**Background**
Contractors who weld process pipe on site need an open orbital TIG welding head: a clip-on frame that carries a torch and a cold-wire guide round a fixed, level pipe. Hand welds vary from welder to welder, and the pipe can't be turned. A small maker of pipe tools will build 60 heads a year for contractors and hire fleets.

**Goals**
- Fit 4, 6 and 8 inch pipe to ASME B36.10 (114.3, 168.3 and 219.1 mm outside), from the side.
- Turn 400° either way, at up to 5.7° a second, with 30 N m rated and 45 N m peak. Stay put when power is cut.
- Carry 2 kg at the torch, against 20 N of lead drag.
- Bring the tungsten's tip from 10 mm below the surface of 4 inch pipe to 8 mm above that of 8 inch.
- Let the welder move the torch 15 mm along the pipe, lean it 10° either way, and aim the wire at 10 to 25° to the surface.

**Constraints**
- Stay within 300 mm of the pipe's axis, and 350 mm behind the weld, leads apart.
- Weigh 11 kg at most without leads. One gloved hand carries it.
- Don't slip on oily pipe when a lead snags.
- Keep welding current and arc-start pulses out of the frame. Withstand spatter and grinding grit.
- Take a size 9, 110 A torch with a 17 mm lead, and 0.8 mm wire in an 8 mm conduit with a 4 mm bore.
- The separate controller gives a 12 W motor 24 V and at most 1 A. It reads speed and home signals, and can cut motor, wire and arc at a set current.
- The maker is a small machine shop with standard metric gear hobs and no special ones.

# The design

**1. What the weld asks of the drive**

The payload and about 1 kg of slides and torch ask 3 × 9.8 × 0.18 = 5.3 N m about the pipe. Lead drag adds 20 × 0.2 = 4 N m. A weld therefore needs about 10 N m, a third of the rated 30 N m. The tungsten has to reach radii from 47 to 118 mm.

**2. An open ring, not a band or a hinged ring**

- A carriage on a band would need a band for each pipe size. On 4 inch pipe it would pull 10 / 0.057 = 175 N through its drive.
- A hinged ring would have joints in both its track and its teeth.
- An open ring passes over the pipe whole, and at its teeth the same torque is only 10 / 0.19 = 53 N.

The throat is 228 mm wide, which leaves 4.4 mm each side of 8 inch pipe. The ring has 190 teeth of module 2, a standard hob, and is 384 mm across and 15 mm thick. It is 6061 aluminium. In steel it would weigh about 2.5 kg more and break the mass limit.

**3. Keeping an open ring on an open track**

The ring runs on the saddle's journal of 147.5 mm radius, between a flange and a 6 mm cap ring. When the two throats cross, the journal alone can't hold the ring, so a 3 mm tongue on the flange runs in a groove in its back. The leads may pull the ring's free end about 0.75 mm out of line, an estimate still to be tested. Ramps 1.5 mm deep on ring, flange and cap lead it back in. The running faces are hard anodised, with a dry PTFE film, because oil would hold grit.

**4. Two pinions to cross the gap**

The missing teeth span 76°. One pinion would lose the ring there, so two stand 82° apart. Both must turn together. A single idler between them would be about 240 mm across and reach into the pipe. A number 35 roller chain does it instead: the axles are 28 pitches (266.7 mm) apart, with 10-tooth sprockets and 66 links. The left bracket can shift 1.5 mm either way along the ring's tangent to tighten the chain, so its pinion keeps its depth of mesh.

The chain runs 119 mm behind the ring's face to leave room for the hand, which loads the axle. At the motor's limit the chain pulls 3.5 N m / 15.4 mm = 227 N. At the rear pin's hole, 56.5 mm away, that bends the 12 mm axle with 12.8 N m, or 12,800 / 74 = 173 MPa across the hole. C45 yields at about 340 MPa, so it carries that as a rare peak; a weld asks about a quarter of it, or some 90 MPa with the hole's notch effect, against a fatigue limit of about 250.

Open meshes could draw in a glove, which the worm won't let back out. So a milled hood closes each of the three spur gear meshes, 1 mm from the teeth. Over the ring's teeth it reaches in to radius 187 mm; the passing slide base ends at 185. Toward the ring a pinion's hood has no wall. While the throat passes, the pinion lies bare there, and the returning teeth can still draw in a glove. Hands must stay off the ring while it turns.

**5. A motor across the head**

A gearmotor pointing forward from the input shaft would reach in to radius 228 mm, where the torch plate sweeps out to 265. It would also have no worm to help it hold. A worm stage turns the motor across the head, behind the passing slides. Its lead angle is 4.8°; greased steel on bronze at a friction of 0.1 has a friction angle of 5.7°, so it locks, though not by much.

- Ratio: 3.7 × 18 × 6 × 190/12 = 6327.
- Speed: 6000 / 6327 = 0.95 rpm, or 5.7° a second.
- Rated torque: 0.019 × 6327 × 0.27 overall efficiency = 32 N m.
- Peak torque at 1 A: 0.027 × 6327 × 0.27 = 46 N m.
- Ring tooth at 45 N m: 45 / 0.84 / 0.19 = 282 N, about 21 MPa at its root.

The worm is hardened 42CrMo4. The phosphor bronze wheel is cut with a plain hob at the lead angle, so it has no throat and must bed in. Each axle runs in two 6201 bearings, the input shaft in two 6900, and the worm in a 6800 and a 685.

**6. One spacer for every pipe**

Two bars lie directly on 8 inch pipe. Four T-shaped spacers adapt the head: 25.4 mm thick on their sides for 6 inch, 52.4 mm tall upright for 4 inch. One M6 bolt holds each. A chain with a spring and an over-centre latch pulls the head down. The spring gives 60 + 13.8 × 36 = 560 N on 4 and 6 inch pipe, and 420 N on 8 inch. Serrated inserts in bars and spacers grip every pipe. With plain bars and spacer sides the head would hold only 24 N m on oily 6 inch pipe, 1 more than a snag asks. There the bars press with about 1170 N, and the inserts raise friction from 0.12 to 0.35, which adds 0.23 × 1170 × 0.084 = 23 N m.

**7. Steering the torch by hand**

Two dovetail slides move the torch along and toward the pipe. A screw of 1 mm pitch would take 74 turns for the height travel. A module 0.8 rack with a 12-tooth pinion moves 30 mm a turn. Three springs press each gib with 3 × 16 × 3.5 = 168 N and follow its wear. A dry slide drags with about 70 N, against 45 N from payload, torch slide and leads. Lock screws hold the setting.

Between the slides an angle leans on a bush. A hex screw in a curved slot clamps it. The wire guide swings between the walls of a channel.

**8. Insulation and leads**

Torch plate and torch arm are phenolic laminate, which separates the torch from the frame. Rubber pads clamp torch lead and conduit to the ring, and a bow beyond them gives the slides slack. The motor stays on the saddle, so its cable doesn't wind up. Its encoder has two Hall switches on a screened cable with a seven-pole plug. An inductive sensor finds the throat for home.

**How it is made, at 60 a year**
- Saddle and handle: sand-cast A356. This volume carries a pattern but no die. The saddle has 2° of draft and 3 mm fillets.
- Ring: laser-cut plate, milled while screwed down by lugs in its bore, then hobbed.
- Brackets, gear block, hoods and slides: milled 6061. Bearing seats that must line up are bored from one side.
- Axles, gears, worm and bushes: turned, then hobbed, threaded or ground as needed.
- Guards, feet and clip: laser-cut and bent.
- Bought: gearmotor, bearings, chains, spring, latch, torch, inserts, sensor, plugs and screws.

**Order of assembly and service**
1. Bolt bars with their spacers, arch and feet to the saddle. Lay on the ring and bolt down the cap.
2. Fit bearings to the brackets. Bolt on brackets and handle, then fit axles, gears, worm stage, motor and the three hoods.
3. Pin the right sprocket and close the chain. Tighten it with both pinions in mesh, then drive the left sprocket's two cup-point screws into its axle. Fit guard and cover.
4. Bolt the slide base to the ring on two dowels, one in a slot. Add slides, torch, wire guide and leads.
5. Run full turns both ways and test the insulation.

In service, a change of pipe size takes the spacers' four bolts and a shift of the split ring along the clamp chain. The tungsten changes from above.

**Check against the brief**
The model that follows doesn't yet have the changes asked for below. It can't be released without them.
- Pipe sizes, fitted from the side: met. The throat's 228 mm pass 8 inch pipe even at 219.1 + 1.6 = 220.7 mm, and the spacers suit the others.
- Speed: met by calculation, 5.7° a second.
- Torque: to be tested. I calculate 32 and 46 N m, but the peak has only 2% in hand and the worm's efficiency is an estimate. Once the ring runs, the trip described below also stops it at 16 N m, short of the rated 30. Pipe clamp and lead clamp must be made strong enough for a higher trip, or the buyer asked whether a weld must have the full torque.
- 400° either way: met if the leads are laid with that slack, about 400 / 57.3 × 0.2 = 1.4 m.
- Payload and lead drag: met when locked. Oiled, the cross slide then holds about 190 N and the height slide 400. An oiled, unlocked slide drags with only about 47 N against 45, so the welder must lock it.
- Holding without power: to be tested, also under vibration. The worm locks only while its friction stays above about 0.08, and a polished, greased one may come close to that. The motor's own cogging and brush friction must therefore be able to hold the ring, which even without friction elsewhere takes only 10 / 6327 = 0.0016 N m. That has to be measured before the motor is chosen: a brake would need current and wires that controller and plug can't spare.
- Tungsten: met upright by the slide's travel, 11.6 mm below and 9.9 mm above. At 10° of lean it gets only 5 mm below with the tip forward, and 6.6 mm above with the tip back. To reach both limits there, the height rail needs about 5 mm more travel down and 1.5 mm up. With the tip 10 mm below the surface, the cup's end is 2 mm below it too, so a narrow groove needs more than the usual 8 mm of bare tungsten.
- Along the pipe and lean: met, 20 mm and 16° either way.
- Wire angle: not met yet. The guide swings from 8 to 30°, but its pivot is fixed. At 25° the wire passes 10 mm below the tungsten's tip, and at 10° it would touch the tungsten. The tungsten must then be set about 8 mm further out or 3 mm back, and gas cover at 25° is in doubt. To spare the tungsten that, wire tip and clamp must shift 8 cos 25° + 3 cos 10° = 10 mm along the guide's swinging link, as the torch's handle leaves the post no room to rise. The clamp as drawn has no room for that. Toward the pivot it has 10.5 − 4.5 = 6 mm to the screw's washer and needs 8 cos 25° = 7.3. Toward the pipe, at 10° and with the tungsten 10 mm deep, it would dip about 2 mm below the surface of 4 inch pipe. Clamp and link have to be drawn anew.
- Room: met, 268 mm from the axis at the gear block's corner, and 291 mm behind the weld with the slide forward, or about 330 mm with full lean as well.
- Mass: about 9 kg by estimate; to be weighed.
- One-handed carrying: to be tested. The grip has about 40 mm round it, tight for a heavy gauntlet; if one doesn't fit, the handle must stand higher.
- Slip on oily pipe: to be tested. I estimate that the clamp holds 27 N m on 4 inch pipe and 47 or more on the others, and a snag asks 23. The drive alone can beat the clamp, so the controller must trip at 0.4 A, about 16 N m. With 4 N m in hand on guessed friction, the clamp needs a stronger spring. Spring and latch have to be worked out anew, and the latch will close harder. They must also hold when the ring starts against a snagged lead, as up to 46 N m can come before the trip acts.
- Torch, lead, wire and conduit: met; holder, lead clamp and wire tip are sized to them, with a 1.2 mm bore for the wire and 5 mm barbs for the conduit's 4 mm bore.
- Controller and hobs: met. The motor takes 24 V and at most 1 A, speed and home signals go back, and the gears are of module 2, 1.5, 1 and 0.8.
- Insulation: to be tested on each head.
- Spatter and grit: to be tested. Motor, worm and roller chain are covered and the meshes have hoods, but the other teeth of the spur gears run open and the track has no wiper across its throat. Both need brushing out, for which each hood comes off with two screws. Wipers for the ring's ends aren't in the model yet and must be worked out. The hoods don't guard a glove in the ring's throat as it passes a pinion; that risk remains open, and the head needs a warning beside each pinion. As a warning alone isn't enough, the buyer must be asked for a controller that turns the ring only while a button is held.

design.py (build123d, millimetres) builds the pieces and their assembly, and ends with product, the parts list, where each made piece names the folder of its shop programs. Part 1 of 4:

FILE: design.py
"""Open orbital TIG welding head for 4 to 8 inch pipe.

The head's frame has its origin on the pipe's axis, in the ring's front face: X to the right,
Y up, Z forward to the weld. Clock angles run from the top, clockwise as seen from the front.
"""
from math import acos, asin, atan2, cos, degrees, pi, radians, sin, tan

from build123d import *


PITCH = {2: 0.4, 2.5: 0.45, 3: 0.5, 4: 0.7, 5: 0.8, 6: 1.0, 8: 1.25}
CLEAR = {2: 2.4, 2.5: 2.9, 3: 3.4, 4: 4.5, 5: 5.5, 6: 6.6, 8: 9.0}
SINK = {2: 4.3, 2.5: 5.0, 3: 6.0, 4: 7.5, 5: 9.5, 6: 10.5}
WASHER_T = 1.6
LEAD_IN = 0.5
END_PLAY = 0.2  # between a pinned hub and its bearing, so that the pin's holes line up
TIGHT, EASY = 0.01, 0.02  # on a shaft's diameter: a bearing's seat (m5), a hub's
DOWEL_D, DOWEL_L, DOWEL_HOLE = 5, 12, 7
DOWEL_SLOT, DOWEL_FLOAT = DOWEL_D + 0.04, 2  # a dowel's slot: its width, and what the dowel has along it
PRESSURE_ANGLE = 20
UP, DOWN = (0, 0, 1), (0, 0, -1)
ON_BASE = (Align.CENTER, Align.CENTER, Align.MIN)
HANGING = (Align.CENTER, Align.CENTER, Align.MAX)


def clock(r, angle):
    return r * sin(radians(angle)), r * cos(radians(angle))


def toward(point, length, angle):
    return point[0] + length * cos(radians(angle)), point[1] + length * sin(radians(angle))


# Ring gear, saddle and cap ring
THROAT = 228
RING_MODULE = 2
RING_GEAR = dict(module=RING_MODULE, teeth=190, shift=0, backlash=0.2)
RING_T, RING_END, RING_END_Y, RING_NOSE_R = 15, 142, -142, 5
RIM_R, RIM_STEP = 182, 0.8
JOURNAL_R, RING_PLAY = 147.5, 0.1  # ring, saddle and cap run on hard anodised faces, with a dry PTFE film that holds no grit
TONGUE_R, TONGUE_H, TONGUE_ANGLE = (155.5, 158), 3, 130  # in the ring's groove, it keeps the ring on the journal while the two throats cross
GROOVE_R, GROOVE_DEPTH = (TONGUE_R[0] - RING_PLAY, 160), 3.2
# With the leads pulling at it, the ring's free end comes back to flange and cap up to 0.75 out of line. The ramps on its end and on theirs take in 1.5 each.
RAMP_DEPTH, RAMP_ANGLE, RAMP_PAST = 1.5, 30, 0.6
RING_RAMP, CAP_RAMP, FLANGE_RAMP = (-84, -116), (-62, -116), (-101, -118)  # from and to along Y
BOSS_R, FLANGE_R = 134, 160
WEB_FRONT, WEB_BACK, SADDLE_BACK = -7, -16, -24
FLANGE_FACE = -RING_T - RING_PLAY
DRAFT, CAST_FILLET, SPOT_FACE = 2, 3, (13, 1.5)
LUG_R, LUG_ANGLE, PAD_ANGLE = 178, 30, 53
CAP_INNER_R, CAP_OUTER_R, CAP_T = 133.5, 158.5, 6
CAP_BOLTS = [clock(141.5, a) for a in (-116, -61, 0, 61, 116)]

# Saddle bars, spacers, feet. Pipe to ASME B36.10: 88.9, 114.3, 168.3 and 219.1 outside.
PIPE_R = {3: 44.45, 4: 57.15, 6: 84.15, 8: 109.55}
BAR_ANGLE = 40.5
BAR_W, BAR_H, BAR_L = 40, 22, 138
BAR_HOLE_T, BAR_HOLE_H, SPACER_INSET = 12.7, 14, 17
SPACER_W, SPACER_H, SPACER_L = (PIPE_R[8] - PIPE_R[size] for size in (6, 4, 3))
SPACER_SOLE, SPACER_SIDE_HOLE, SPACER_THREAD = 19, 25, 14
GRIPPER_D, GRIPPER_H, GRIPPER_X, GRIPPER_PROUD, GRIPPER_TOOTH = 10, 5, 22, 0.5, (2, 0.8)  # the last: pitch and depth
GRIP_GROOVE, SIDE_GRIPPER, BAR_GRIPPER = (16, 0.6), 16, 40  # bars and spacers' sides have a groove, wide and deep, so that the pipe lies on the grippers alone; these stand so far from the side's bolt and the bar's middle
ARCH_T, ARCH_OUTER_R, ARCH_ANGLE = 8, 140, 54
ARCH_FRONT = SADDLE_BACK - BAR_L
CHAIN_Z = SADDLE_BACK - BAR_L / 2
EYE_T, EYE_W, EYE_BOLT, EYE_REACH, EYE_HOLE = 6, 20, 10, 44, 11
FOOT_X, FOOT_W, FOOT_T, FOOT_TOP, FOOT_SOLE, FOOT_TOE = 131.5, 25, 4, -39, -163, 20
FOOT_BOLTS = (-49, -75)

# Brackets and spur gears. A hood closes each mesh; the other teeth run open, at 1 rpm of the ring at most.
PINION_GEAR = dict(module=RING_MODULE, teeth=12, shift=0.45, backlash=0.1)
LARGE_GEAR = dict(module=1.5, teeth=60, shift=-0.35, backlash=0.1)
INPUT_GEAR = dict(module=1.5, teeth=10, shift=0.35, backlash=0.1)


def centres(a, b):
    return a["module"] * ((a["teeth"] + b["teeth"]) / 2 + a["shift"] + b["shift"])


def tip_d(gear):
    return gear["module"] * (gear["teeth"] + 2 + 2 * gear["shift"])


CHAIN_PITCH, CHAIN_BUSH, CHAIN_INSIDE, CHAIN_PLATE, CHAIN_HEIGHT = 9.525, 5.08, 4.8, 1.2, 8.6  # ANSI 35
CHAIN_RUN = 28  # pitches from axle to axle, so that a new chain is taut
PINION_ANGLE, CRANK_ANGLE = degrees(asin(CHAIN_RUN * CHAIN_PITCH / 2 / centres(RING_GEAR, PINION_GEAR))), 88.5
RIGHT_AXLE = clock(centres(RING_GEAR, PINION_GEAR), PINION_ANGLE)
LEFT_AXLE = (-RIGHT_AXLE[0], RIGHT_AXLE[1])
CRANK = toward(RIGHT_AXLE, centres(LARGE_GEAR, INPUT_GEAR), CRANK_ANGLE)
AXLE_BOSS_R, CRANK_BOSS_R, WAIST_R, SPOT_R = 25, 22, 30, 17
BRACKET_FRONT, ARM_BACK, BRACKET_BACK, BRACKET_STEP_X = -17, -34, -60, 94
ARM_OUTLINE = [(97, 186), (56, 186), (30, 174), (30, 150), (50, 122), (77, 113), (90, 116)]
SINGLE_SHOULDER, ARM_FILLET, BRACKET_BLEND = (-108, 192), 6.5, 2
BRACKET_BOLTS = [(42, 161), (72, 156), (58, 129)]  # two in the saddle's lug, one in its boss
BRACKET_DOWELS = [(57, 162), (77, 120)]
TENSION_SLOT = 3
BEARINGS = {"6201": (12, 32, 10), "6900": (10, 22, 6), "6800": (10, 19, 5), "685": (5, 11, 5)}
AXLE_SEAT = dict(bearing="6201", front=-24, back=-56, lip=27, groove=33.7, clip=1.2)
CRANK_SEAT = dict(bearing="6900", front=-20, back=-56, lip=17, groove=23, clip=1.0)
MOUTH_DEPTH, PILOT_D, PILOT_H = 5, 21, 2.5
PINION_FRONT, PINION_BACK, HUB_D = 1, -16, 17
GEAR_FRONT, GEAR_BACK, GEAR_GROOVE_R, GEAR_GROOVE_DEPTH = -65, -73, 32, 0.8
FRONT_PIN_Z, REAR_PIN_Z, PIN_D, PIN_L, PIN_ANGLE = -20, -62.5, 4, 16, -15
AXLE_END = -131.5  # the roller chain runs this far back to leave the hand room under the handle
SPROCKET_TEETH, SPROCKET_D, SPROCKET_T, SPROCKET_Z, SPROCKET_SCREW_Z = 10, 35, 4.3, -119, -127
SPROCKET_R = CHAIN_PITCH / 2 / sin(pi / SPROCKET_TEETH)
SPROCKET_HUB_D, SPROCKET_NECK_END, SPROCKET_PIN_Z, SPROCKET_SCREWS, SPROCKET_SCREW = 20, -106, -111, (0, 90), (5, 5)
HANDLE_BOLT, HANDLE_T, HANDLE_FOOT_R, HANDLE_SEAT_D = (99, 172), 14, 11, 15
HANDLE_LEAN = 35  # to the rear, so that the grip has 40 mm or more all round it, to can, teeth and guard
HANDLE_ROWS = [(99, 2, 8, 7), (96.5, 22, 9.5, 6.5), (86, 42, 11, 6.5), (66, 55, 12, 8), (41, 52, 10.5, 10), (20, 51, 10, 10)]  # x, up from the feet, half width, half depth
HANDLE_GATE = (16, 6, 61.5)  # the pad where the runner is milled off: wide, thick, its face
GUARD_POST, GUARD_T, GUARD_SPAN, GUARD_RISE, GUARD_LIP, GUARD_ROOF = (55, 150), 1.5, (-186, 158), 32, 8, 21
GUARD_POST_L, GUARD_DROP, GUARD_NOTCH = 75, 22, 25
CHAIN_COVER, CHAIN_COVER_Y, CHAIN_COVER_DEPTH, COVER_POST = (313, 54), 155.5, 22, 23  # inside: long and high, its middle
SENSOR_AT, SENSOR_SIZE, SENSOR_SCREW = (86, 179), (14, 8, 7), 4
SENSOR_HEAD, SENSOR_REACH, SENSOR_GAP = 6, 16, 1
HOOD_GAP, HOOD_WALL, HOOD_LID, HOOD_EAR, HOOD_SCREW_L = 1, 1.5, 2, 7, 30
PINION_HOOD_H, PINION_HOOD_SCREWS, HOOD_LIP_R = 21, [(19.5, 0), (-19.5, 0)], 187  # the last: from the pipe's axis, just outside the passing slide base
GEAR_HOOD_H, GEAR_HOOD_SCREWS = 18, [toward((0, 0), 17, a) for a in (105, 180)]

# Worm stage, in the gear block's frame: origin on the input shaft, X along the worm
BLOCK_LEAN = -18
BLOCK_W, BLOCK_TOP, BLOCK_BOTTOM, BLOCK_FRONT, COVER_T = 37, 18, -32, 19, 4
COVER_SCREWS = [toward((0, 0), 14.6, a) for a in (90, 210, 330)]
BLOCK_SCREWS, BLOCK_SCREW_SEAT = [(-13, 13), (13, 13), (13, -27)], 6
WORM_D, WORM_Z, WORM_ROOT_W = 12, 1, 0.66
WHEEL_GEAR = dict(module=1, teeth=18, shift=0, backlash=0.08)
WORM_HELIX = degrees(asin(WHEEL_GEAR["module"] / WORM_D))
WORM_LEAD = pi * WHEEL_GEAR["module"] / cos(radians(WORM_HELIX))
WHEEL_D = WHEEL_GEAR["teeth"] * WORM_LEAD / pi
WORM_Y = -(WHEEL_D + WORM_D) / 2
WORM_TIP_D, WORM_ROOT_D, WORM_THREAD = WORM_D + 2, WORM_D - 2.5, (-5, 7)
WORM_SHOULDER, WORM_SEAT_END, WORM_END, WORM_ROOM_D = 10.5, 15.5, -27, 15
WHEEL_W, WHEEL_PIN_Z, WHEEL_PIN_D = 8, -9, 3
WHEEL_FRONT = WORM_Z + WHEEL_W / 2

# Motor unit, in its own frame: Z from the gear block to the can's end, X forward
CAN_D, CAN_WALL, CAN_L, CAN_KEY_D = 35, 1, 125, 3.1
CAN_BORE = CAN_D - 2 * CAN_WALL
CAN_SEAT = CAN_BORE - 0.4  # slides into the tube's raw bore
FLANGE_L, MOTOR_SCREW_R, MOTOR_SCREW_SINK = 13.5, 13, 4.5
CAN_SCREWS, CAN_GRUB, CAP_SCREW = [(6, -48), (6, 132)], (3.5, 48), (86, 100)  # along, round
GEARHEAD_D, GEARHEAD_END, GEARHEAD_RATIO, MOTOR_D, MOTOR_END = 32, 40, 3.7, 25, 94
DRIVE_PIN_Z, DRIVE_PIN_D = 6, 2
BOARD_Z, BOARD_D, BOARD_T, BOARD_SCREW_X, SOCKET_Y, SOCKET_H = 99, 25, 1.0, 9.6, 6.9, 7
MOTOR_TABS, MOTOR_TAB_D = [(-3, -10), (3, -10)], 1.2
CAP_START, CAP_FLOOR, CAP_LIP, GROMMET_D, CABLE_D = 81, 122, 2, 8, 5

# Slides, in a slide's frame: X along the travel, Y toward the knob, Z up from the rail's foot
SLIDE_L, SLIDE_W, SLIDE_GAP, SLIDE_TOP = 50, 50, 0.5, 25.5
RAIL_W, RAIL_H, RAIL_LAND, DOVETAIL, SLIDE_PLAY = 29, 8.5, 0.5, 60, 0.04
GIB_W, GIB_GAP, GIB_Z, GIB_SCREW_X, GIB_SCREW_Z, GIB_SCREW_L = 3.6, 0.4, (1, 8), 21, 4.5, 10
# Three springs of 16 N/mm, squeezed 3.5 against a fixed face, press each gib with 170 N and follow its wear. An unlocked slide then drags with 3.5 x 0.12 x 170 = 70 N, or 47 when oiled.
GIB_SPRING_X, GIB_SPRING_Z = (-7.5, 0, 7.5), 5
GIB_SPRING = dict(wire=0.9, outer=4.8, active_coils=7, free_length=13.5, fitted_length=GIB_SCREW_L)
SPRING_PLATE_X, SPRING_PLATE_TOP, SPRING_PLATE_T = (-SLIDE_L / 2, 10.5), 17.5, 2
SLIDE_GEAR = dict(module=0.8, teeth=12, shift=0.3, backlash=0.1)
RACK_Y, RACK_W, RACK_H, RACK_SEAT, RACK_SCREW_INSET, RACK_SINK = 5, 7, 6.25, 6.5, 4, 4
RACK_PITCH = pi * SLIDE_GEAR["module"]
RACK_LINE = RACK_H - SLIDE_GEAR["module"]
KNOB_AXIS_Z = RACK_SEAT + RACK_LINE + SLIDE_GEAR["module"] * (SLIDE_GEAR["teeth"] / 2 + SLIDE_GEAR["shift"])
CHANNEL_W, CHANNEL_TOP = 8.5, 14.5
KNOB_SHAFT_D, KNOB_SHAFT, BUSH_D, BUSH_START, BUSH_SCREW_Y = 6, (-8, 41), 12, 9, 21.5
KNOB_D, KNOB_NECK_D, KNOB_NECK_L, KNOB_L, KNOB_SCREW_Z, KNOB_FLAT, KNOB_GAP = 38, 18, 16, 29, 7, 0.5, 0.2
STOP_AT, STOP_SINK, STOP_GROOVE_W, STOP_GROOVE_DEPTH = (7, -7), 3.2, 3.2, 2.6
SCREW_LINE, PLATE_SCREW_X, SIDE_SCREW_X, SIDE_SCREW_Z = -1.5, 20, (5, -19), 12.3
CROSS_TRAVEL, HEIGHT_DOWN, HEIGHT_UP = 20, 34, 40  # the tungsten goes from 11 below the outside of 4 inch pipe to 10 above that of 8 inch
CROSS_RAIL = dict(span=(-29, 25), travel=(-CROSS_TRAVEL, 0), screws=(7, -9.5))
HEIGHT_RAIL = dict(span=(-50, 51), travel=(-HEIGHT_UP, HEIGHT_DOWN), screws=(-29, 21))
ANGLE_T, ANGLE_X, ANGLE_Y, ANGLE_Z, TILT = 6.5, (-35, 32), (141.5, 215.5), (32, 88), 16
ANGLE_SLOT_Y, ANGLE_SLOT_Z, ANGLE_SLOT_R = (150.5, 157), (44, 83), 2.5
TICK_Y, TICK_STEP, TICK_W, TICK_DEPTH = (144, 149), 10, 1, 0.2
PIVOT_D, PIVOT_FLANGE, PIVOT_SEAT_D, PIVOT_FLOAT = 8, (11, 2.5), 11.5, 0.1  # the flange clears its seat by the float; the seat is cut to a height above the leg's faced side
CROSS_AT, HEIGHT_AT = (ANGLE_X[0], 188.5, 63), (7, 174.5, ANGLE_Z[0] + ANGLE_T)
BASE_R, BASE_END_X, BASE_FOOT_Y, BASE_T, BASE_SLOT = (161, 185), 71, 152, 10, 1.5
BASE_BOLTS = [clock(174, a) for a in (-21, 21)]
BASE_DOWELS = [clock(174, a) for a in (-7, 7)]
ARM_X, ARM_SHELF, ARM_HEEL_Y, ARM_HEEL_Z, ARM_SCREWS = (-52, -36), 8.5, 179, 34, (162, 173)
ARM_TOP = CROSS_AT[1] - SLIDE_W / 2
# Each slide is locked by an M5 screw on its gib. 30 N on the lever presses with 500 N at the cross slide and 1300 at the height slide, which then hold 190 and 400 N oiled.
# Torch slide, payload and leads pull with 45 N.
LOCK_X, LOCK_D, LOCK_DOG, LOCK_SEAT_D, LOCK_RELIEF, LOCK_L = 15, 5, (3.9, 2.6), 4, (10.3, 11.5), 18.6  # lengths from the screw's tip
LOCK_HEX, LOCK_GRUB = 4, (2, 2)
LOCK_HUB_D, LOCK_HUB_L, LOCK_HUB_Z, LEVER_AT, LOCK_TURN, LEVER_D, LEVER_L = 8.2, 22, 14.5, 16, 45, 6.5, 21
HEIGHT_LEVER_L, HEIGHT_LEVER_W, HEIGHT_LEVER_T, HEIGHT_LEVER_Z, HEIGHT_LEVER_ANGLE, HEIGHT_LOCK_TURN = 50, 7, 4, 12.5, 20, 88
ARM_END = CROSS_AT[2] + LOCK_X - LOCK_HUB_D / 2 - 0.1

# Torch plate, torch and wire guide. The torch's frame: Z up its axis, Y toward the plate.
PLATE_BACK, PLATE_T = HEIGHT_AT[2] + SLIDE_TOP, 10
PLATE_FRONT = PLATE_BACK + PLATE_T
PLATE_OUTLINE = [(-13, 223.5), (-13, 113), (16, 113), (19, 102), (50, 102), (28.5, 148.5), (28.5, 223.5)]
PLATE_SINK = 4
PLATE_SCREWS = [(HEIGHT_AT[0] + SCREW_LINE, HEIGHT_AT[1] + k * PLATE_SCREW_X) for k in (-1, 1, 2)]
RACK_GUARD = (22, 23, 11)
TORCH_AT = (0, 124, 95)
HOLDER_W, HOLDER_H, HOLDER_SPLIT, HOLDER_HEEL = 26, 20, 0.3, (8, 5)
HOLDER_BACK = TORCH_AT[2] - PLATE_FRONT
HOLDER_SCREWS = [(x, z) for x in (-9.6, 9.6) for z in (-6.9, 6.9)]
HEAD_D, NECK_D, NECK_NOTCH = 14, 8, 8.4  # size 9 TIG torch
GRIP_ROWS = [(13.5, 16, 2), (19, 20, 3), (28, 22.5, 4.5), (38, 21.5, 4), (50, 19.5, 3.3), (64, 19, 3), (75, 20.5, 3)]  # along, across, rise
CUP_D, CUP_Z, TUNGSTEN_D, TUNGSTEN_Z = 19.5, (-36.5, -14), 2.4, (-44.5, 30.5)
WIRE_PIVOT, WIRE_ANGLE, WIRE_AIM = (31.5, 108.6), 14, (8, 30)
POST_X, POST_W, POST_LEDGE, POST_SCREWS = (-11, 12), 10, 1.5, [(-7.8, 0), (9, 1.2)]
LINK_W, LINK_T, LINK_Y, LINK_PIVOT_D, CLAMP_SCREW_Y, TIP_Y = 12, 4, (-26, 6.5), 4.3, -16.3, -22.5
CLAMP_Y, CLAMP_T, CLAMP_HEEL, CLAMP_RELIEF, TIP_D = (-27.5, -10.5), 8, 3, 0.4, 5
TIP_WAIST = (4.4, -LINK_W / 2 - 0.05, LINK_W / 2 + 0.05)  # its shoulders take the push of the wire
TIP_GROOVE = TIP_WAIST[0] - 0.04  # shallower than the tip, so that the screw squeezes it
SMALL_WASHER, WAVE_WASHER_T = (4.3, 9, 0.8), 0.5  # the pivot screw is drawn tight, and presses the wave washer flat
TIP_X = (-23, -18, -8.8, 21)  # nose, shoulder, end of the fine bore, tail
BARBS, BARB_PITCH, BARB_RAMP, BARB_LAND, BARB_ROOT_D = 3, 4.4, 2.6, 0.4, 4.2  # they bite into the 4 mm bore of the conduit
POST_FLOOR = TORCH_AT[2] - PLATE_FRONT - LINK_T - TIP_WAIST[0] / 2  # the wire lies in the tungsten's plane

# Lead supports, clamp chain and plugs
POST_D, LONG_POST, SHORT_POST = 9, 46, 35
LEAD_POST, CLIP_POST = clock(172.8, -126), clock(166.8, 94)
CLIP_T, CLIP_W, CLIP_REACH, CLIP_TAIL, CLIP_DROP, CLIP_ANGLE, CLIP_HOLE = 2, 20, 22, 8, 29, 36, (3, 4, 25.5)  # the last: across, along, down
# Between jaw and clip, torch lead and conduit each sink 1.5 into a rubber pad. That grips them with about 110 N, where the drive trips at 90.
SLEEVE_D, CONDUIT_D = 17, 8
JAW_FOOT_D, JAW_Z, JAW_SEAT_D, JAW_SINK, PAD_X, PAD_T, PAD_SQUEEZE = 14, (15, 25), 9.2, 4, (5, 20), 5, 1.5
CABLE_POST, CABLE_CLIP_ANGLE, CABLE_CLIP_REACH, CABLE_CLIP_T = toward(CRANK, 16.8, 165), 55, 14, 1
# The split ring is moved along the chain, to leave 4, 7 or 11 links for 4, 6 or 8 inch pipe. The latch takes up 50 mm, and stretches the spring 36, 36 or 26 of them: 560, 560 or 420 N.
# On oily pipe (friction 0.12, and 0.35 under the grippers) the head then holds 27, 47 or 50 N m in the weaker direction. Its weight and the leads ask 14 at worst, and 23 when a lead snags and the drive trips.
SPLIT_RING, SPLIT_RING_ANGLE = (34.5, 17, 3), 288  # long, wide (both at the wire's middle), wire
LINK_WIRE, LINK_INSIDE, LINK_WIDE, LINK_STEP = 3, 20, 10, 18.4
LINK_LIE = [(-38, 90), (-54, 10), (-42, 110), (-22, 25), (-18, 110), (-20, 5), (-19, 85), (-22, 160), (-21, 45), (-14, 110)]  # heading, roll
SLACK_LIE = [(115, 90), (170, 0), (120, 90), (90, 0)]  # the links between spring and latch
SLACK_TILT = -20
SPRING_D, SPRING_WIRE, SPRING_PITCH, SPRING_EYE, SPRING_SWIVEL, SPRING_ANGLE = 12.8, 3.2, 3.3, 5, 35, 8
SPRING_COILS = 37
HOOK_L, HOOK_R, HOOK_BAND, HOOK_W, HOOK_NECK, HOOK_HOLE, HOOK_TIP, HOOK_ANGLE = 60, 10, 4, 7, 39, 4.5, 125, 90
LATCH_PIN, LATCH_BOSS_R, LATCH_SHEET, LATCH_PLAY, LATCH_ANGLE = 5, 6.5, 2.5, 0.2, 247
LATCH_THROW, LATCH_OVER, LATCH_GRIP, LATCH_GRIP_T, YOKE_L, YOKE_ANGLE = 28, 8, (42, 120), 9, 52, -40
PLUGS, PLUG_GRIP = [((290, 25, -122), -53), ((281, 17, -100), -55)], 40


# ---------------------------------------------------------------- features used by many pieces
def facing(point, way):
    return Location(Plane(origin=point, z_dir=way))


def level(z, points, way=UP):
    return [facing((x, y, z), way) for x, y in points]


def radial(z, angle, r):
    return Pos(0, 0, z) * Rot(0, 0, angle) * Pos(r, 0, 0) * Rot(0, 90, 0)


def drill(places, d, depth):
    with Locations(*places):
        Cylinder(d / 2, depth, align=HANGING, mode=Mode.SUBTRACT)


def tap(places, d, depth):
    drill(places, d, depth)
    drill(places, d - PITCH[d], depth + 2 * PITCH[d])


def counterbore(places, d, seat, through):
    drill(places, SINK[d], seat)
    drill(places, CLEAR[d], through)


def lead_in(places, d, size=LEAD_IN):
    with Locations(*places):
        Cone(d / 2 - 0.1, d / 2 + size, size + 0.1, align=HANGING, mode=Mode.SUBTRACT)


def strip(x, y):
    """A rectangle from x[0] to x[1] and y[0] to y[1]."""
    with BuildSketch() as s:
        with Locations((sum(x) / 2, sum(y) / 2)):
            Rectangle(abs(x[1] - x[0]), abs(y[1] - y[0]))
    return s.sketch


def polygon(points):
    return Face(Wire.make_polygon([(x, y, 0) for x, y in points]))


def slab(sketch, z, mode=Mode.ADD):
    extrude(Pos(0, 0, z[0]) * sketch, amount=z[1] - z[0], dir=UP, mode=mode)


def block(x, y, z, mode=Mode.ADD):
    slab(strip(x, y), z, mode)


def sector(inner, outer, angle):
    with BuildSketch() as s:
        Circle(outer)
        Circle(inner, mode=Mode.SUBTRACT)
        Polygon((0, 0), clock(2 * outer, angle), (0, 2 * outer), clock(2 * outer, -angle), align=None, mode=Mode.INTERSECT)
    return s.sketch


def throat():
    return strip((-THROAT / 2, THROAT / 2), (-THROAT, 0))


def dowel_slot(pair):
    """For the first of two dowels. It points at the second, which stands in a reamed hole, so that both go in however their distance scatters."""
    (x, y), (x2, y2) = pair
    with BuildSketch() as s:
        with Locations((x, y)):
            SlotCenterToCenter(DOWEL_FLOAT, DOWEL_SLOT, rotation=degrees(atan2(y2 - y, x2 - x)))
    return s.sketch


def half_section(steps, bores=(), edge=LEAD_IN):
    """Half the section of a turned piece, radius along X. Steps and bores are (diameter, from, to); all outer corners get a lead-in."""
    with BuildSketch() as s:
        for rows, mode in ((steps, Mode.ADD), (bores, Mode.SUBTRACT)):
            for d, a, b in rows:
                add(strip((0, d / 2), (a, b)), mode=mode)
        face = s.face()
        for v in face.vertices():
            solid = sum(face.is_inside((v.X + i, v.Y + k, 0)) for i in (-0.01, 0.01) for k in (-0.01, 0.01))
            if v.X > 1e-6 and solid == 1:
                shortest = min(e.length for e in face.edges() if e.distance_to(v) < 1e-6)
                if shortest > 0.2:
                    chamfer(s.vertices().sort_by_distance(v)[0], min(edge, round(0.35 * shortest, 2)))
    return s.sketch


def turn(section):
    revolve(Plane.XZ * section, Axis.Z)


def gear_face(module, teeth, shift, backlash, helix=0):
    """Involute teeth, the first on +X."""
    angle = atan2(tan(radians(PRESSURE_ANGLE)), cos(radians(helix)))
    pitch = module * teeth / 2 / cos(radians(helix))
    base, root, tip = pitch * cos(angle), pitch - (1.25 - shift) * module, pitch + (1 + shift) * module
    involute = lambda a: tan(a) - a
    thick = (pi / 2 + 2 * shift * tan(radians(PRESSURE_ANGLE))) / teeth - backlash / 2 / pitch
    half = lambda r: thick + involute(angle) - involute(acos(min(base / r, 1)))
    start = max(base, root)
    radii = [start + (tip - start) * k for k in (0, 0.15, 0.4, 0.7, 1)]
    at = lambda r, a: Vector(r * cos(a), r * sin(a))
    edges = []
    for k in range(teeth):
        mid, step = 2 * pi * k / teeth, 2 * pi / teeth
        for side in (-1, 1):
            edges.append(Edge.make_spline([at(r, mid + side * half(r)) for r in radii]))
            if root < base:
                edges.append(Edge.make_line(at(root, mid + side * half(base)), at(base, mid + side * half(base))))
        edges.append(Edge.make_three_point_arc(at(tip, mid - half(tip)), at(tip, mid), at(tip, mid + half(tip))))
        edges.append(Edge.make_three_point_arc(at(root, mid + half(start)), at(root, mid + step / 2), at(root, mid + step - half(start))))
    face = Face(Wire(edges))
    return face if face.normal_at().Z > 0 else -face


def cut_teeth(gear, z):
    gaps = Face(Wire.make_circle(tip_d(gear) / 2 + 1), [gear_face(**gear).outer_wire()])
    add(Solid.extrude(Pos(0, 0, z[0]) * gaps, (0, 0, z[1] - z[0])), mode=Mode.SUBTRACT)


def cross_hole(z, angle, d, across):
    drill([radial(z, angle, across / 2)], d, across)


def bent_strip(leg, drop, thickness, radius):
    """The section of a sheet angle: its inside runs along X from -leg to 0, then down by drop."""
    with BuildSketch() as s:
        Polygon((-leg, 0), (0, 0), (0, -drop), (thickness, -drop), (thickness, thickness), (-leg, thickness), align=None)
        fillet(s.vertices().sort_by_distance((0, 0, 0))[0], radius)
        fillet(s.vertices().sort_by_distance((thickness, thickness, 0))[0], radius + thickness)
    return s.sketch


# ---------------------------------------------------------------- saddle and ring
def bar_end(side, t):
    """Where a hole in the end of the right (1) or left (-1) bar lies; t runs toward the top."""
    x, y = toward(clock(PIPE_R[8] + BAR_HOLE_H, BAR_ANGLE), t, 180 - BAR_ANGLE)
    return side * x, y


def both(points):
    return [(side * x, y) for side in (1, -1) for x, y in points]


BAR_BOLTS = [bar_end(side, BAR_HOLE_T) for side in (1, -1)]
BAR_DOWELS = [bar_end(side, -BAR_HOLE_T) for side in (1, -1)]
FOOT_HOLES = both([(FOOT_X, y) for y in FOOT_BOLTS])


def saddle_section(stock=0.0):
    """Radius along X, with stock on the faces that are machined. The mould parts at the web's back."""
    lean = lambda z: abs(z - WEB_BACK) * tan(radians(DRAFT))
    top, face, back, bore = RING_PLAY + stock, FLANGE_FACE + (TONGUE_H + stock if stock else 0), SADDLE_BACK - stock, THROAT / 2 - stock
    with BuildSketch() as s:
        Polygon((bore, WEB_BACK), (BOSS_R, WEB_BACK), (BOSS_R + lean(back), back), (FLANGE_R - lean(back), back), (FLANGE_R, WEB_BACK), (FLANGE_R - lean(face), face),
                (JOURNAL_R + stock + (lean(top) if stock else 0), face), (JOURNAL_R + stock, top), (BOSS_R + lean(top - WEB_FRONT + WEB_BACK), top), (BOSS_R, WEB_FRONT), (bore + (lean(WEB_FRONT) if stock else 0), WEB_FRONT), align=None)
        fillet([s.vertices().sort_by_distance((BOSS_R, z, 0))[0] for z in (WEB_FRONT, WEB_BACK)], CAST_FILLET)
        if stock:
            fillet(s.vertices().sort_by_distance((JOURNAL_R + stock, face, 0))[0], CAST_FILLET)
        else:
            chamfer(s.vertices().sort_by_distance((JOURNAL_R, top, 0))[0], LEAD_IN)
    return s.sketch


def ramps(span, z, way):
    """Lead-ins along both edges of the throat, in the face at z that looks this way (1 or -1); they run out in a cone."""
    with BuildSketch(Plane(origin=(0, 0, z), x_dir=(-way, 0, 0), z_dir=(0, 0, -way))) as s:
        with Locations(*both([(THROAT / 2 - RAMP_PAST, sum(span) / 2)])):
            SlotCenterToCenter(span[0] - span[1], 2 * (RAMP_PAST + RAMP_DEPTH / tan(radians(RAMP_ANGLE))), rotation=90)
    extrude(s.sketch, amount=RAMP_DEPTH + 0.1, taper=90 - RAMP_ANGLE, mode=Mode.SUBTRACT)


def saddle_body():
    with BuildPart() as p:
        turn(saddle_section())
        slab(sector(THROAT / 2, BOSS_R + CAST_FILLET, PAD_ANGLE), (SADDLE_BACK, WEB_BACK))  # seat of the bars
        slab(sector(JOURNAL_R, LUG_R, LUG_ANGLE), (SADDLE_BACK, FLANGE_FACE))  # seat of the brackets
        slab(throat(), (SADDLE_BACK, RING_T), Mode.SUBTRACT)
        with BuildSketch(Plane.XY.offset(FLANGE_FACE)):  # its round ends lead it into the ring's groove
            with BuildLine() as middle:
                CenterArc((0, 0), sum(TONGUE_R) / 2, 90 - TONGUE_ANGLE, 2 * TONGUE_ANGLE)
            SlotArc(middle.edge(), TONGUE_R[1] - TONGUE_R[0])
        extrude(amount=TONGUE_H)
        tap(level(RING_PLAY, CAP_BOLTS), 6, 14)
        drill(level(WEB_FRONT, BAR_BOLTS), *SPOT_FACE)
        drill(level(WEB_FRONT, BAR_BOLTS), CLEAR[6], WEB_FRONT - SADDLE_BACK)
        drill(level(SADDLE_BACK, both(BRACKET_BOLTS[:2]) + FOOT_HOLES[1::2], DOWN), 6, FLANGE_FACE - SADDLE_BACK)
        tap(level(SADDLE_BACK, both(BRACKET_BOLTS[2:]) + FOOT_HOLES[::2], DOWN), 6, 12)
        drill(level(SADDLE_BACK, BAR_DOWELS, DOWN), DOWEL_D, DOWEL_HOLE)
        drill(level(SADDLE_BACK, both(BRACKET_DOWELS), DOWN), DOWEL_D, FLANGE_FACE - SADDLE_BACK)
    return p.part


def make_saddle():
    with BuildPart() as p:
        add(saddle_body())
        ramps(FLANGE_RAMP, FLANGE_FACE, 1)
    return p.part


def ring_outline():
    with BuildSketch() as s:
        Circle(tip_d(RING_GEAR) / 2)
        Circle(JOURNAL_R + RING_PLAY, mode=Mode.SUBTRACT)
        add(throat(), mode=Mode.SUBTRACT)
        Polygon(*both([(THROAT / 2, RING_END_Y)])[::-1], clock(200, RING_END), (0, -THROAT), clock(200, -RING_END), align=None, mode=Mode.SUBTRACT)
        fillet([v for v in s.vertices() if abs(abs(v.X) - THROAT / 2) < 0.01], RING_NOSE_R)  # the ends find their way back onto the journal
    return s.sketch


def ring_blank():
    with BuildPart() as p:
        slab(ring_outline(), (-RING_T, 0))
        with BuildSketch() as rim:
            Circle(tip_d(RING_GEAR))
            Circle(RIM_R, mode=Mode.SUBTRACT)
        slab(rim.sketch, (-RIM_STEP, 0), Mode.SUBTRACT)
        with BuildSketch() as groove:  # for the saddle's tongue
            Circle(GROOVE_R[1])
            Circle(GROOVE_R[0], mode=Mode.SUBTRACT)
        slab(groove.sketch, (-RING_T, GROOVE_DEPTH - RING_T), Mode.SUBTRACT)
        drill(level(0, BASE_BOLTS), 8, RING_T)
        drill(level(0, [LEAD_POST, CLIP_POST]), 6, RING_T)
        drill(level(0, BASE_DOWELS), DOWEL_D, DOWEL_HOLE)
    return p.part


def make_ring_gear():
    with BuildPart() as p:
        add(ring_blank())
        ramps(RING_RAMP, 0, 1)
        ramps(RING_RAMP, -RING_T, -1)
        cut_teeth(RING_GEAR, (-RING_T, 0))
    return p.part


def cap_outline():
    with BuildSketch() as s:
        Circle(CAP_OUTER_R)
        Circle(CAP_INNER_R, mode=Mode.SUBTRACT)
        add(throat(), mode=Mode.SUBTRACT)
        fillet(s.vertices().group_by(Axis.Y)[0], 1)
        with Locations(*CAP_BOLTS):
            Circle(CLEAR[6] / 2, mode=Mode.SUBTRACT)
    return s.sketch


def make_cap_ring():
    with BuildPart() as p:
        extrude(cap_outline(), amount=CAP_T)
        ramps(CAP_RAMP, 0, -1)
    return p.part


SPACER_SCREWS = [(0, k * (BAR_L / 2 - SPACER_INSET)) for k in (1, -1)]
EYE_BOLTS = [(k * EYE_BOLT, 0) for k in (1, -1)]
GRIPPER_SEATS = [facing((k * GRIPPER_X, GRIPPER_PROUD - SPACER_H, 0), (0, -1, 0)) for k in (1, -1)] + level(GRIP_GROOVE[1] - SPACER_W / 2, [(0, k * SIDE_GRIPPER - SPACER_SIDE_HOLE) for k in (1, -1)], DOWN)
BAR_GRIPPER_SEATS = level(GRIP_GROOVE[1], [(0, k * BAR_GRIPPER) for k in (1, -1)], DOWN)


def make_saddle_bar():
    """X round the pipe, Y along it, Z outward. With its spacers off, the grippers in its face at Z = 0 stand on 8 inch pipe. Their bolts stand behind the brackets' arms, and take a spanner from the side."""
    with BuildPart() as p:
        Box(BAR_W, BAR_L, BAR_H, align=ON_BASE)
        block((-GRIP_GROOVE[0] / 2, GRIP_GROOVE[0] / 2), (-BAR_L / 2, BAR_L / 2), (0, GRIP_GROOVE[1]), Mode.SUBTRACT)
        drill(BAR_GRIPPER_SEATS, GRIPPER_D, GRIPPER_H - GRIPPER_PROUD)
        lead_in(BAR_GRIPPER_SEATS, GRIPPER_D, 0.3)
        drill(level(BAR_H, SPACER_SCREWS), CLEAR[6], BAR_H)
        tap(level(BAR_H, EYE_BOLTS), 6, 13)
        for end in (1, -1):
            tap([facing((BAR_HOLE_T, end * BAR_L / 2, BAR_HOLE_H), (0, end, 0))], 6, 17.5)
            drill([facing((-BAR_HOLE_T, end * BAR_L / 2, BAR_HOLE_H), (0, end, 0))], DOWEL_D, DOWEL_HOLE)
    return p.part


def make_spacer():
    """Screwed on by its stem it suits 4 inch pipe, and stands on two grippers; by its side, with its foot toward the bar's middle, it suits 6 inch and stands on two more. By its end it suits 3 inch pipe, which takes a cup 12 mm longer."""
    with BuildPart() as p:
        with BuildSketch() as s:
            add(strip((-SPACER_L / 2, SPACER_L / 2), (GRIPPER_PROUD - SPACER_H, SPACER_SOLE - SPACER_H)))
            add(strip((-SPACER_W / 2, SPACER_W / 2), (GRIPPER_PROUD - SPACER_H, 0)))
            fillet([v for v in s.vertices() if abs(v.X) < SPACER_W and -SPACER_H + 1 < v.Y < -1], 5.5)
        extrude(amount=SPACER_W / 2, both=True)
        tap([facing((0, 0, 0), (0, 1, 0))], 6, SPACER_THREAD)
        tap([facing((SPACER_L / 2, SPACER_SOLE / 2 - SPACER_H, 0), (1, 0, 0))], 6, SPACER_THREAD)
        tap(level(SPACER_W / 2, [(0, -SPACER_SIDE_HOLE)]), 6, SPACER_THREAD)
        block((-GRIP_GROOVE[0] / 2, GRIP_GROOVE[0] / 2), (-SPACER_H, 0), (-SPACER_W / 2, GRIP_GROOVE[1] - SPACER_W / 2), Mode.SUBTRACT)
        drill(GRIPPER_SEATS, GRIPPER_D, GRIPPER_H - GRIPPER_PROUD)
        lead_in(GRIPPER_SEATS, GRIPPER_D, 0.3)
    return p.part


def make_rear_arch():
    with BuildPart() as p:
        with BuildSketch() as s:
            add(sector(THROAT / 2, ARCH_OUTER_R, ARCH_ANGLE))
            fillet(s.vertices(), 4)
        extrude(amount=ARCH_T)
        drill(level(ARCH_T, BAR_BOLTS), CLEAR[6], ARCH_T)
        drill(level(ARCH_T, BAR_DOWELS), DOWEL_D, ARCH_T)
    return p.part


def make_chain_eye():
    with BuildPart() as p:
        with BuildSketch():
            SlotCenterPoint(((EYE_BOLT - EYE_REACH) / 2, 0), (EYE_BOLT, 0), EYE_W)
            with Locations(*EYE_BOLTS):
                Circle(CLEAR[6] / 2, mode=Mode.SUBTRACT)
            with Locations((-EYE_REACH, 0)):
                Circle(EYE_HOLE / 2, mode=Mode.SUBTRACT)
        extrude(amount=EYE_T)
    return p.part


FOOT_BEND = 4


def make_foot():
    """It keeps the ring's tip off the bench when the head is set down. The leg lies on the saddle's back, at Z = 0; the toe points to the rear."""
    with BuildPart() as p:
        section = Plane(origin=(0, FOOT_SOLE + FOOT_T, -FOOT_T), x_dir=(0, -1, 0), z_dir=(-1, 0, 0)) * bent_strip(FOOT_TOP - FOOT_SOLE - FOOT_T, FOOT_TOE - FOOT_T, FOOT_T, FOOT_BEND)
        extrude(section, amount=FOOT_W / 2, both=True)
        drill(level(0, [(0, y) for y in FOOT_BOLTS]), CLEAR[6], FOOT_T)
    return p.part


# ---------------------------------------------------------------- brackets and gear train
BLOCK = Pos(*CRANK) * Rot(0, 0, BLOCK_LEAN)
BLOCK_HOLES = [tuple((BLOCK * Pos(x, y)).position)[:2] for x, y in BLOCK_SCREWS]
SENSOR_SCREWS = [(SENSOR_AT[0] + k * SENSOR_SCREW, SENSOR_AT[1]) for k in (-1, 1)]
PINION_HOODS = [Pos(side * RIGHT_AXLE[0], RIGHT_AXLE[1], BRACKET_FRONT) * Rot(0, 0, -side * PINION_ANGLE) for side in (1, -1)]
GEAR_HOOD = Pos(*CRANK, BRACKET_BACK) * Rot(0, 0, CRANK_ANGLE - 90) * Rot(0, 180, 0)
HOOD_SEATS = [place * Pos(*at, PINION_HOOD_H) for place in PINION_HOODS for at in PINION_HOOD_SCREWS] + [GEAR_HOOD * Pos(*at, GEAR_HOOD_H) for at in GEAR_HOOD_SCREWS]


def tension_slots(points, width):
    """Slots for what stands at these points, mirrored to the left. They run along the ring at the left pinion."""
    with BuildSketch() as s:
        with Locations(*[(-x, y) for x, y in points]):
            SlotCenterToCenter(TENSION_SLOT, width, rotation=PINION_ANGLE)
    return s.sketch


def double_boss():
    """The bosses of axle and input shaft, with a hollow waist on each side."""
    a, b, span = AXLE_BOSS_R + WAIST_R, CRANK_BOSS_R + WAIST_R, centres(LARGE_GEAR, INPUT_GEAR)
    spread = degrees(acos((a * a + span * span - b * b) / (2 * a * span)))
    waists = [toward(RIGHT_AXLE, a, CRANK_ANGLE + k * spread) for k in (-1, 1)]
    with BuildSketch() as s:
        Polygon(RIGHT_AXLE, waists[0], CRANK, waists[1], align=None)
        with Locations(*waists):
            Circle(WAIST_R, mode=Mode.SUBTRACT)
        for centre, r in ((RIGHT_AXLE, AXLE_BOSS_R), (CRANK, CRANK_BOSS_R)):
            with Locations(centre):
                Circle(r)
    return s.sketch


def bracket_relief(side):
    """Room for the saddle's flange and lug."""
    with BuildSketch() as s:
        add(strip((0, side * BRACKET_STEP_X), (0, 2 * LUG_R)))
        Circle(FLANGE_R + 3)
    return s.sketch


def bracket_body(boss, arm, side):
    with BuildSketch() as outline:
        add(boss)
        Polygon(*arm[::side], align=None)
        face = outline.face()
        fillet([v for v in face.vertices() if sum(face.is_inside((*toward(tuple(v), 0.5, a), 0)) for a in range(5, 360, 15)) > 13], ARM_FILLET)
    relief = bracket_relief(side)
    slab(outline.sketch, (ARM_BACK, BRACKET_FRONT))
    slab(relief, (SADDLE_BACK, BRACKET_FRONT), Mode.SUBTRACT)
    slab(boss, (BRACKET_BACK, ARM_BACK))
    fillet([e for e in edges().group_by(Axis.Z)[-1] if relief.distance_to(e @ 0.5 - Vector(0, 0, BRACKET_FRONT)) > 0.01], BRACKET_BLEND)
    tap(level(ARM_BACK, [(side * HANDLE_BOLT[0], HANDLE_BOLT[1])], DOWN), 6, 11)
    drill(level(ARM_BACK, [(side * GUARD_POST[0], GUARD_POST[1])], DOWN), 6, SADDLE_BACK - ARM_BACK)


def bearing_seat(centre, bearing, front, back, lip, groove, clip):
    """Two bearings go in from the rear, against a lip; a DIN 472 circlip closes the bore."""
    mouth, d = level(BRACKET_BACK, [centre], DOWN), BEARINGS[bearing][1]
    drill(mouth, lip, -BRACKET_BACK)
    drill(mouth, d, front - BRACKET_BACK)
    drill(level(back, [centre]), groove, clip + 0.1)
    lead_in(mouth, d)


def hood_holes(place, screws, high):
    tap([place * Pos(*at) for at in screws], 3, HOOD_SCREW_L - high + 1)


def hood(own, mate, high, screws):
    """It stands on the bracket round the small gear, with the large one toward -Y, and closes the nips on both sides."""
    with BuildSketch() as s:
        Circle(tip_d(own) / 2 + HOOD_GAP + HOOD_WALL)
        for x, y in screws:
            SlotCenterPoint((x / 2, y / 2), (x, y), HOOD_EAR)
    slab(s.sketch, (0, high))
    for gear, at in ((own, (0, 0)), (mate, (0, -centres(own, mate)))):
        drill(level(0, [at], DOWN), tip_d(gear) + 2 * HOOD_GAP, high - HOOD_LID)
    drill(level(high, screws), CLEAR[3], high)


def make_pinion_hood():
    """Its lid reaches over the ring's teeth."""
    with BuildPart() as p:
        hood(PINION_GEAR, RING_GEAR, PINION_HOOD_H, PINION_HOOD_SCREWS)
        drill(level(PINION_HOOD_H, [(0, -centres(PINION_GEAR, RING_GEAR))]), 2 * HOOD_LIP_R, HOOD_LID)
    return p.part


def make_gear_hood():
    with BuildPart() as p:
        hood(INPUT_GEAR, LARGE_GEAR, GEAR_HOOD_H, GEAR_HOOD_SCREWS)
    return p.part


def axle_mouth(centre):
    drill(level(BRACKET_FRONT, [centre]), 2 * SPOT_R, 1)
    drill(level(BRACKET_FRONT, [centre]), BEARINGS["6201"][1], MOUTH_DEPTH)


def make_double_bracket():
    arm = ARM_OUTLINE + [toward(RIGHT_AXLE, AXLE_BOSS_R - 0.5, 280), RIGHT_AXLE, CRANK, toward(CRANK, CRANK_BOSS_R - 0.5, 150)]
    with BuildPart() as p:
        bracket_body(double_boss(), arm, 1)
        with Locations(*level(BRACKET_FRONT, [CRANK])):  # pilot of the gear block
            Cylinder(PILOT_D / 2 - 0.02, PILOT_H, align=ON_BASE)
        bearing_seat(RIGHT_AXLE, **AXLE_SEAT)
        bearing_seat(CRANK, **CRANK_SEAT)
        axle_mouth(RIGHT_AXLE)
        drill(level(SADDLE_BACK, BRACKET_BOLTS), CLEAR[6], SADDLE_BACK - ARM_BACK)
        drill(level(SADDLE_BACK, BRACKET_DOWELS[1:]), DOWEL_D, SADDLE_BACK - ARM_BACK)
        slab(dowel_slot(BRACKET_DOWELS), (ARM_BACK, SADDLE_BACK), Mode.SUBTRACT)
        tap(level(BRACKET_FRONT, BLOCK_HOLES), 3, 8)
        drill(level(SADDLE_BACK, SENSOR_SCREWS), 2.5, SADDLE_BACK - ARM_BACK)
        tap(level(BRACKET_BACK, [CABLE_POST], DOWN), 6, 9)
        hood_holes(PINION_HOODS[0], PINION_HOOD_SCREWS, PINION_HOOD_H)
        hood_holes(GEAR_HOOD, GEAR_HOOD_SCREWS, GEAR_HOOD_H)
    return p.part


def make_single_bracket():
    """To take up the roller chain it slides on two dowels along the ring, so that its pinion stays as deep in mesh; handle, guard and cover have slots to suit."""
    arm = [(-x, y) for x, y in ARM_OUTLINE] + [toward(LEFT_AXLE, AXLE_BOSS_R - 0.5, 260), LEFT_AXLE, toward(LEFT_AXLE, AXLE_BOSS_R - 0.5, 115), SINGLE_SHOULDER]
    with BuildPart() as p:
        with BuildSketch() as boss:
            with Locations(LEFT_AXLE):
                Circle(AXLE_BOSS_R)
        boss = boss.sketch
        bracket_body(boss, arm, -1)
        bearing_seat(LEFT_AXLE, **AXLE_SEAT)
        axle_mouth(LEFT_AXLE)
        for points, width in ((BRACKET_BOLTS, CLEAR[6]), (BRACKET_DOWELS, DOWEL_SLOT)):
            slab(tension_slots(points, width), (ARM_BACK, SADDLE_BACK), Mode.SUBTRACT)
        hood_holes(PINION_HOODS[1], PINION_HOOD_SCREWS, PINION_HOOD_H)
    return p.part


HANDLE_UPRIGHT = Rot(HANDLE_LEAN, 0, 0)  # the head's axes, in the handle's frame
HANDLE_FEET = both([(HANDLE_BOLT[0], 0)])


def handle_body():
    """Flat arms that flow from ball feet into a round grip. The mould parts at Z = 0."""
    rows = HANDLE_ROWS + [(-x, *rest) for x, *rest in HANDLE_ROWS[::-1]]
    with BuildPart() as p:
        for k, (x, y, wide, deep) in enumerate(rows):
            before, after = rows[max(k - 1, 0)], rows[min(k + 1, len(rows) - 1)]
            with BuildSketch(Plane(origin=(x, y, 0), x_dir=UP, z_dir=(after[0] - before[0], after[1] - before[1], 0))):
                Ellipse(wide + 0.1, deep, rotation=90)
        loft()
        with Locations(*HANDLE_FEET):
            Sphere(HANDLE_FOOT_R, rotation=(-90, 0, 180))
        fillet(p.edges(Select.NEW), 2)
    return p.part


def handle_holes(d):
    """A round one for the right foot, and a slot for the left."""
    with BuildSketch() as s:
        with Locations(HANDLE_FEET[0]):
            Circle(d / 2)
        add(tension_slots(HANDLE_FEET[:1], d))
    return s.sketch


def make_handle():
    with BuildPart() as p:
        add(handle_body())
        wide, thick, face = HANDLE_GATE
        block((-wide / 2, wide / 2), (HANDLE_ROWS[-1][1], face), (-thick / 2, thick / 2))
        for d, z, depth in ((2 * HANDLE_FOOT_R, HANDLE_T / 2, HANDLE_T), (CLEAR[6], HANDLE_T / 2, -HANDLE_T), (HANDLE_SEAT_D, -HANDLE_T / 2, -HANDLE_T)):  # sole, bolt hole, bolt's seat
            extrude(HANDLE_UPRIGHT * Pos(0, 0, z) * handle_holes(d), amount=depth, mode=Mode.SUBTRACT)
    return p.part


GUARD_BEND, COVER_RELIEF = 1.5, 3
GUARD_HOLE, COVER_HOLE = (GUARD_POST[0], 0), (GUARD_POST[0], GUARD_POST[1] - CHAIN_COVER_Y)


def guard_cutouts():
    with BuildSketch() as s:
        add(strip((GUARD_SPAN[0], -GUARD_SPAN[1]), (-GUARD_DROP, GUARD_RISE - GUARD_LIP)))
        with Locations(*both([(RIGHT_AXLE[0], RIGHT_AXLE[1] - GUARD_POST[1] - GUARD_DROP)])):  # it drops over the sprockets' hubs
            SlotCenterToCenter(2 * GUARD_DROP, GUARD_NOTCH, rotation=90)
        with Locations(GUARD_HOLE):
            Circle(CLEAR[6] / 2)
        add(tension_slots([GUARD_HOLE], CLEAR[6]))
    return s.sketch


def make_chain_guard():
    """Its wall lies on the posts, at Z = 0, and closes the chain's cover in front."""
    with BuildPart() as p:
        section = Plane(origin=(GUARD_SPAN[0], GUARD_RISE - GUARD_T, -GUARD_T), x_dir=(0, 1, 0), z_dir=(1, 0, 0)) * bent_strip(GUARD_RISE - GUARD_T + GUARD_DROP, GUARD_ROOF - GUARD_T, GUARD_T, GUARD_BEND)
        extrude(section, amount=GUARD_SPAN[1] - GUARD_SPAN[0], dir=(1, 0, 0))
        slab(guard_cutouts(), (-GUARD_T, 0), Mode.SUBTRACT)
    return p.part

def make_chain_cover():
    """A tray over both sprockets and both runs of the chain; the inside of its floor lies on the posts, at Z = 0."""
    with BuildPart() as p:
        for k in range(4):
            reach, along = CHAIN_COVER[k % 2] / 2, CHAIN_COVER[1 - k % 2] / 2
            side = Plane(origin=(reach, 0, 0), x_dir=(1, 0, 0), z_dir=(0, 1, 0)) * bent_strip(reach, CHAIN_COVER_DEPTH, GUARD_T, GUARD_BEND)
            extrude(Rot(0, 0, 90 * k) * side, amount=along - COVER_RELIEF, both=True)
        drill(level(0, [COVER_HOLE]), CLEAR[6], GUARD_T)
        slab(tension_slots([COVER_HOLE], CLEAR[6]), (-GUARD_T, 0), Mode.SUBTRACT)
    return p.part


AXLE_D, AXLE_NOSE_D, HUB_FRONT = BEARINGS["6201"][0], 10, AXLE_SEAT["back"] - END_PLAY
AXLE = dict(steps=[(AXLE_D - EASY, AXLE_END, AXLE_SEAT["back"]), (AXLE_D + TIGHT, AXLE_SEAT["back"], AXLE_SEAT["front"] - 0.2), (AXLE_NOSE_D - EASY, AXLE_SEAT["front"] - 0.2, PINION_FRONT)])
RING_PINION = dict(steps=[(HUB_D, AXLE_SEAT["front"], PINION_BACK), (tip_d(PINION_GEAR), PINION_BACK, PINION_FRONT)], bores=[(AXLE_NOSE_D, AXLE_SEAT["front"], PINION_FRONT)])
LARGE_BLANK = dict(steps=[(tip_d(LARGE_GEAR), GEAR_BACK, GEAR_FRONT), (HUB_D, GEAR_FRONT, HUB_FRONT)], bores=[(AXLE_D, GEAR_BACK, HUB_FRONT)])
AXLE_COLLAR = dict(steps=[(HUB_D, GEAR_BACK, HUB_FRONT)], bores=[(AXLE_D, GEAR_BACK, HUB_FRONT)])
SPROCKET = dict(steps=[(SPROCKET_HUB_D, AXLE_END, SPROCKET_NECK_END), (SPROCKET_D, SPROCKET_Z - SPROCKET_T / 2, SPROCKET_Z + SPROCKET_T / 2), (HUB_D, SPROCKET_NECK_END, GEAR_BACK)],
                bores=[(AXLE_D, AXLE_END, GEAR_BACK)])


def spacer_tube(seat, wall):
    d, _, width = BEARINGS[seat["bearing"]]
    span = (seat["back"] + width, seat["front"] - width)
    return dict(steps=[(d + 2 * wall, *span)], bores=[(d + 0.2, *span)], edge=0.3)


AXLE_SPACER, INPUT_SPACER = spacer_tube(AXLE_SEAT, 2), spacer_tube(CRANK_SEAT, 1.5)
INPUT_NOSE_D, INPUT_TEETH_Z = 8, (GEAR_BACK - 1.5, GEAR_FRONT + 1)
INPUT_SHAFT = dict(steps=[(tip_d(INPUT_GEAR), *INPUT_TEETH_Z), (12, INPUT_TEETH_Z[1], CRANK_SEAT["back"]), (BEARINGS["6900"][0] + TIGHT, CRANK_SEAT["back"], CRANK_SEAT["front"] - 0.2),
                          (INPUT_NOSE_D - EASY, CRANK_SEAT["front"] - 0.2, WHEEL_FRONT)])
WHEEL_BACK = CRANK_SEAT["front"] + END_PLAY
WORM_WHEEL = dict(steps=[(13, WHEEL_BACK, WHEEL_FRONT - WHEEL_W), (WHEEL_D + 2, WHEEL_FRONT - WHEEL_W, WHEEL_FRONT)], bores=[(INPUT_NOSE_D, WHEEL_BACK, WHEEL_FRONT)], edge=0.3)
WORM = dict(steps=[(9, WORM_END, -WORM_SEAT_END - 0.5), (BEARINGS["6800"][0] + TIGHT, -WORM_SEAT_END - 0.5, -WORM_SHOULDER), (12, -WORM_SHOULDER, 1.2 - WORM_SHOULDER), (9, 1.2 - WORM_SHOULDER, WORM_THREAD[0]),
                   (WORM_TIP_D, *WORM_THREAD), (6.6, WORM_THREAD[1], WORM_SHOULDER), (BEARINGS["685"][0] - 0.01, WORM_SHOULDER, WORM_SEAT_END - 0.3)], bores=[(6.1, WORM_END, WORM_END + 9)], edge=0.3)
WORM_SLOT = (DRIVE_PIN_D + 0.1, 4.5)


def make_axle():
    with BuildPart() as p:
        turn(half_section(**AXLE))
        for z in (FRONT_PIN_Z, REAR_PIN_Z, SPROCKET_PIN_Z):
            cross_hole(z, 0, PIN_D, HUB_D)
    return p.part


def make_ring_pinion():
    with BuildPart() as p:
        turn(half_section(**RING_PINION))
        cut_teeth(PINION_GEAR, (PINION_BACK, PINION_FRONT))
        cross_hole(FRONT_PIN_Z, PIN_ANGLE, PIN_D, HUB_D)
    return p.part


def make_large_gear():
    with BuildPart() as p:
        turn(half_section(**LARGE_BLANK))
        cross_hole(REAR_PIN_Z, 0, PIN_D, HUB_D)
        with BuildSketch(Plane.XY.offset(GEAR_FRONT)):  # room for the pin punch
            with Locations(((GEAR_GROOVE_R + HUB_D / 2 + 1) / 2, 0)):
                SlotOverall(GEAR_GROOVE_R - HUB_D / 2 - 1, PIN_D + 1)
        extrude(amount=-GEAR_GROOVE_DEPTH, mode=Mode.SUBTRACT)
        cut_teeth(LARGE_GEAR, (GEAR_BACK, GEAR_FRONT))
    return p.part


def make_axle_collar():
    with BuildPart() as p:
        turn(half_section(**AXLE_COLLAR))
        cross_hole(REAR_PIN_Z, 0, PIN_D, HUB_D)
    return p.part


def sprocket_outline():
    """Seats for the bushes, and flanks struck from the next seat."""
    seat, step = CHAIN_BUSH / 2 + 0.08, 360 / SPROCKET_TEETH
    seats = [toward((0, 0), SPROCKET_R, (k + 0.5) * step) for k in range(SPROCKET_TEETH)]
    with BuildSketch() as tooth:
        with Locations(seats[0]):
            Circle(CHAIN_PITCH - seat)
        with Locations(seats[-1]):
            Circle(CHAIN_PITCH - seat, mode=Mode.INTERSECT)
    with BuildSketch() as s:
        Polygon(*seats, align=None)
        with Locations(*seats):
            Circle(seat, mode=Mode.SUBTRACT)
        with PolarLocations(0, SPROCKET_TEETH):
            add(tooth.sketch & strip((seats[0][0] - 0.01, SPROCKET_D), (-CHAIN_PITCH, CHAIN_PITCH)))
    return s.sketch


def sprocket_body():
    turn(half_section(**SPROCKET))
    with BuildSketch() as gaps:
        Circle(SPROCKET_D)
        add(sprocket_outline(), mode=Mode.SUBTRACT)
    slab(gaps.sketch, SPROCKET["steps"][1][1:], Mode.SUBTRACT)


def make_drive_sprocket():
    """Pinned to the right axle."""
    with BuildPart() as p:
        sprocket_body()
        cross_hole(SPROCKET_PIN_Z, pinion_angle(1) + PIN_ANGLE, PIN_D, SPROCKET_HUB_D)
    return p.part
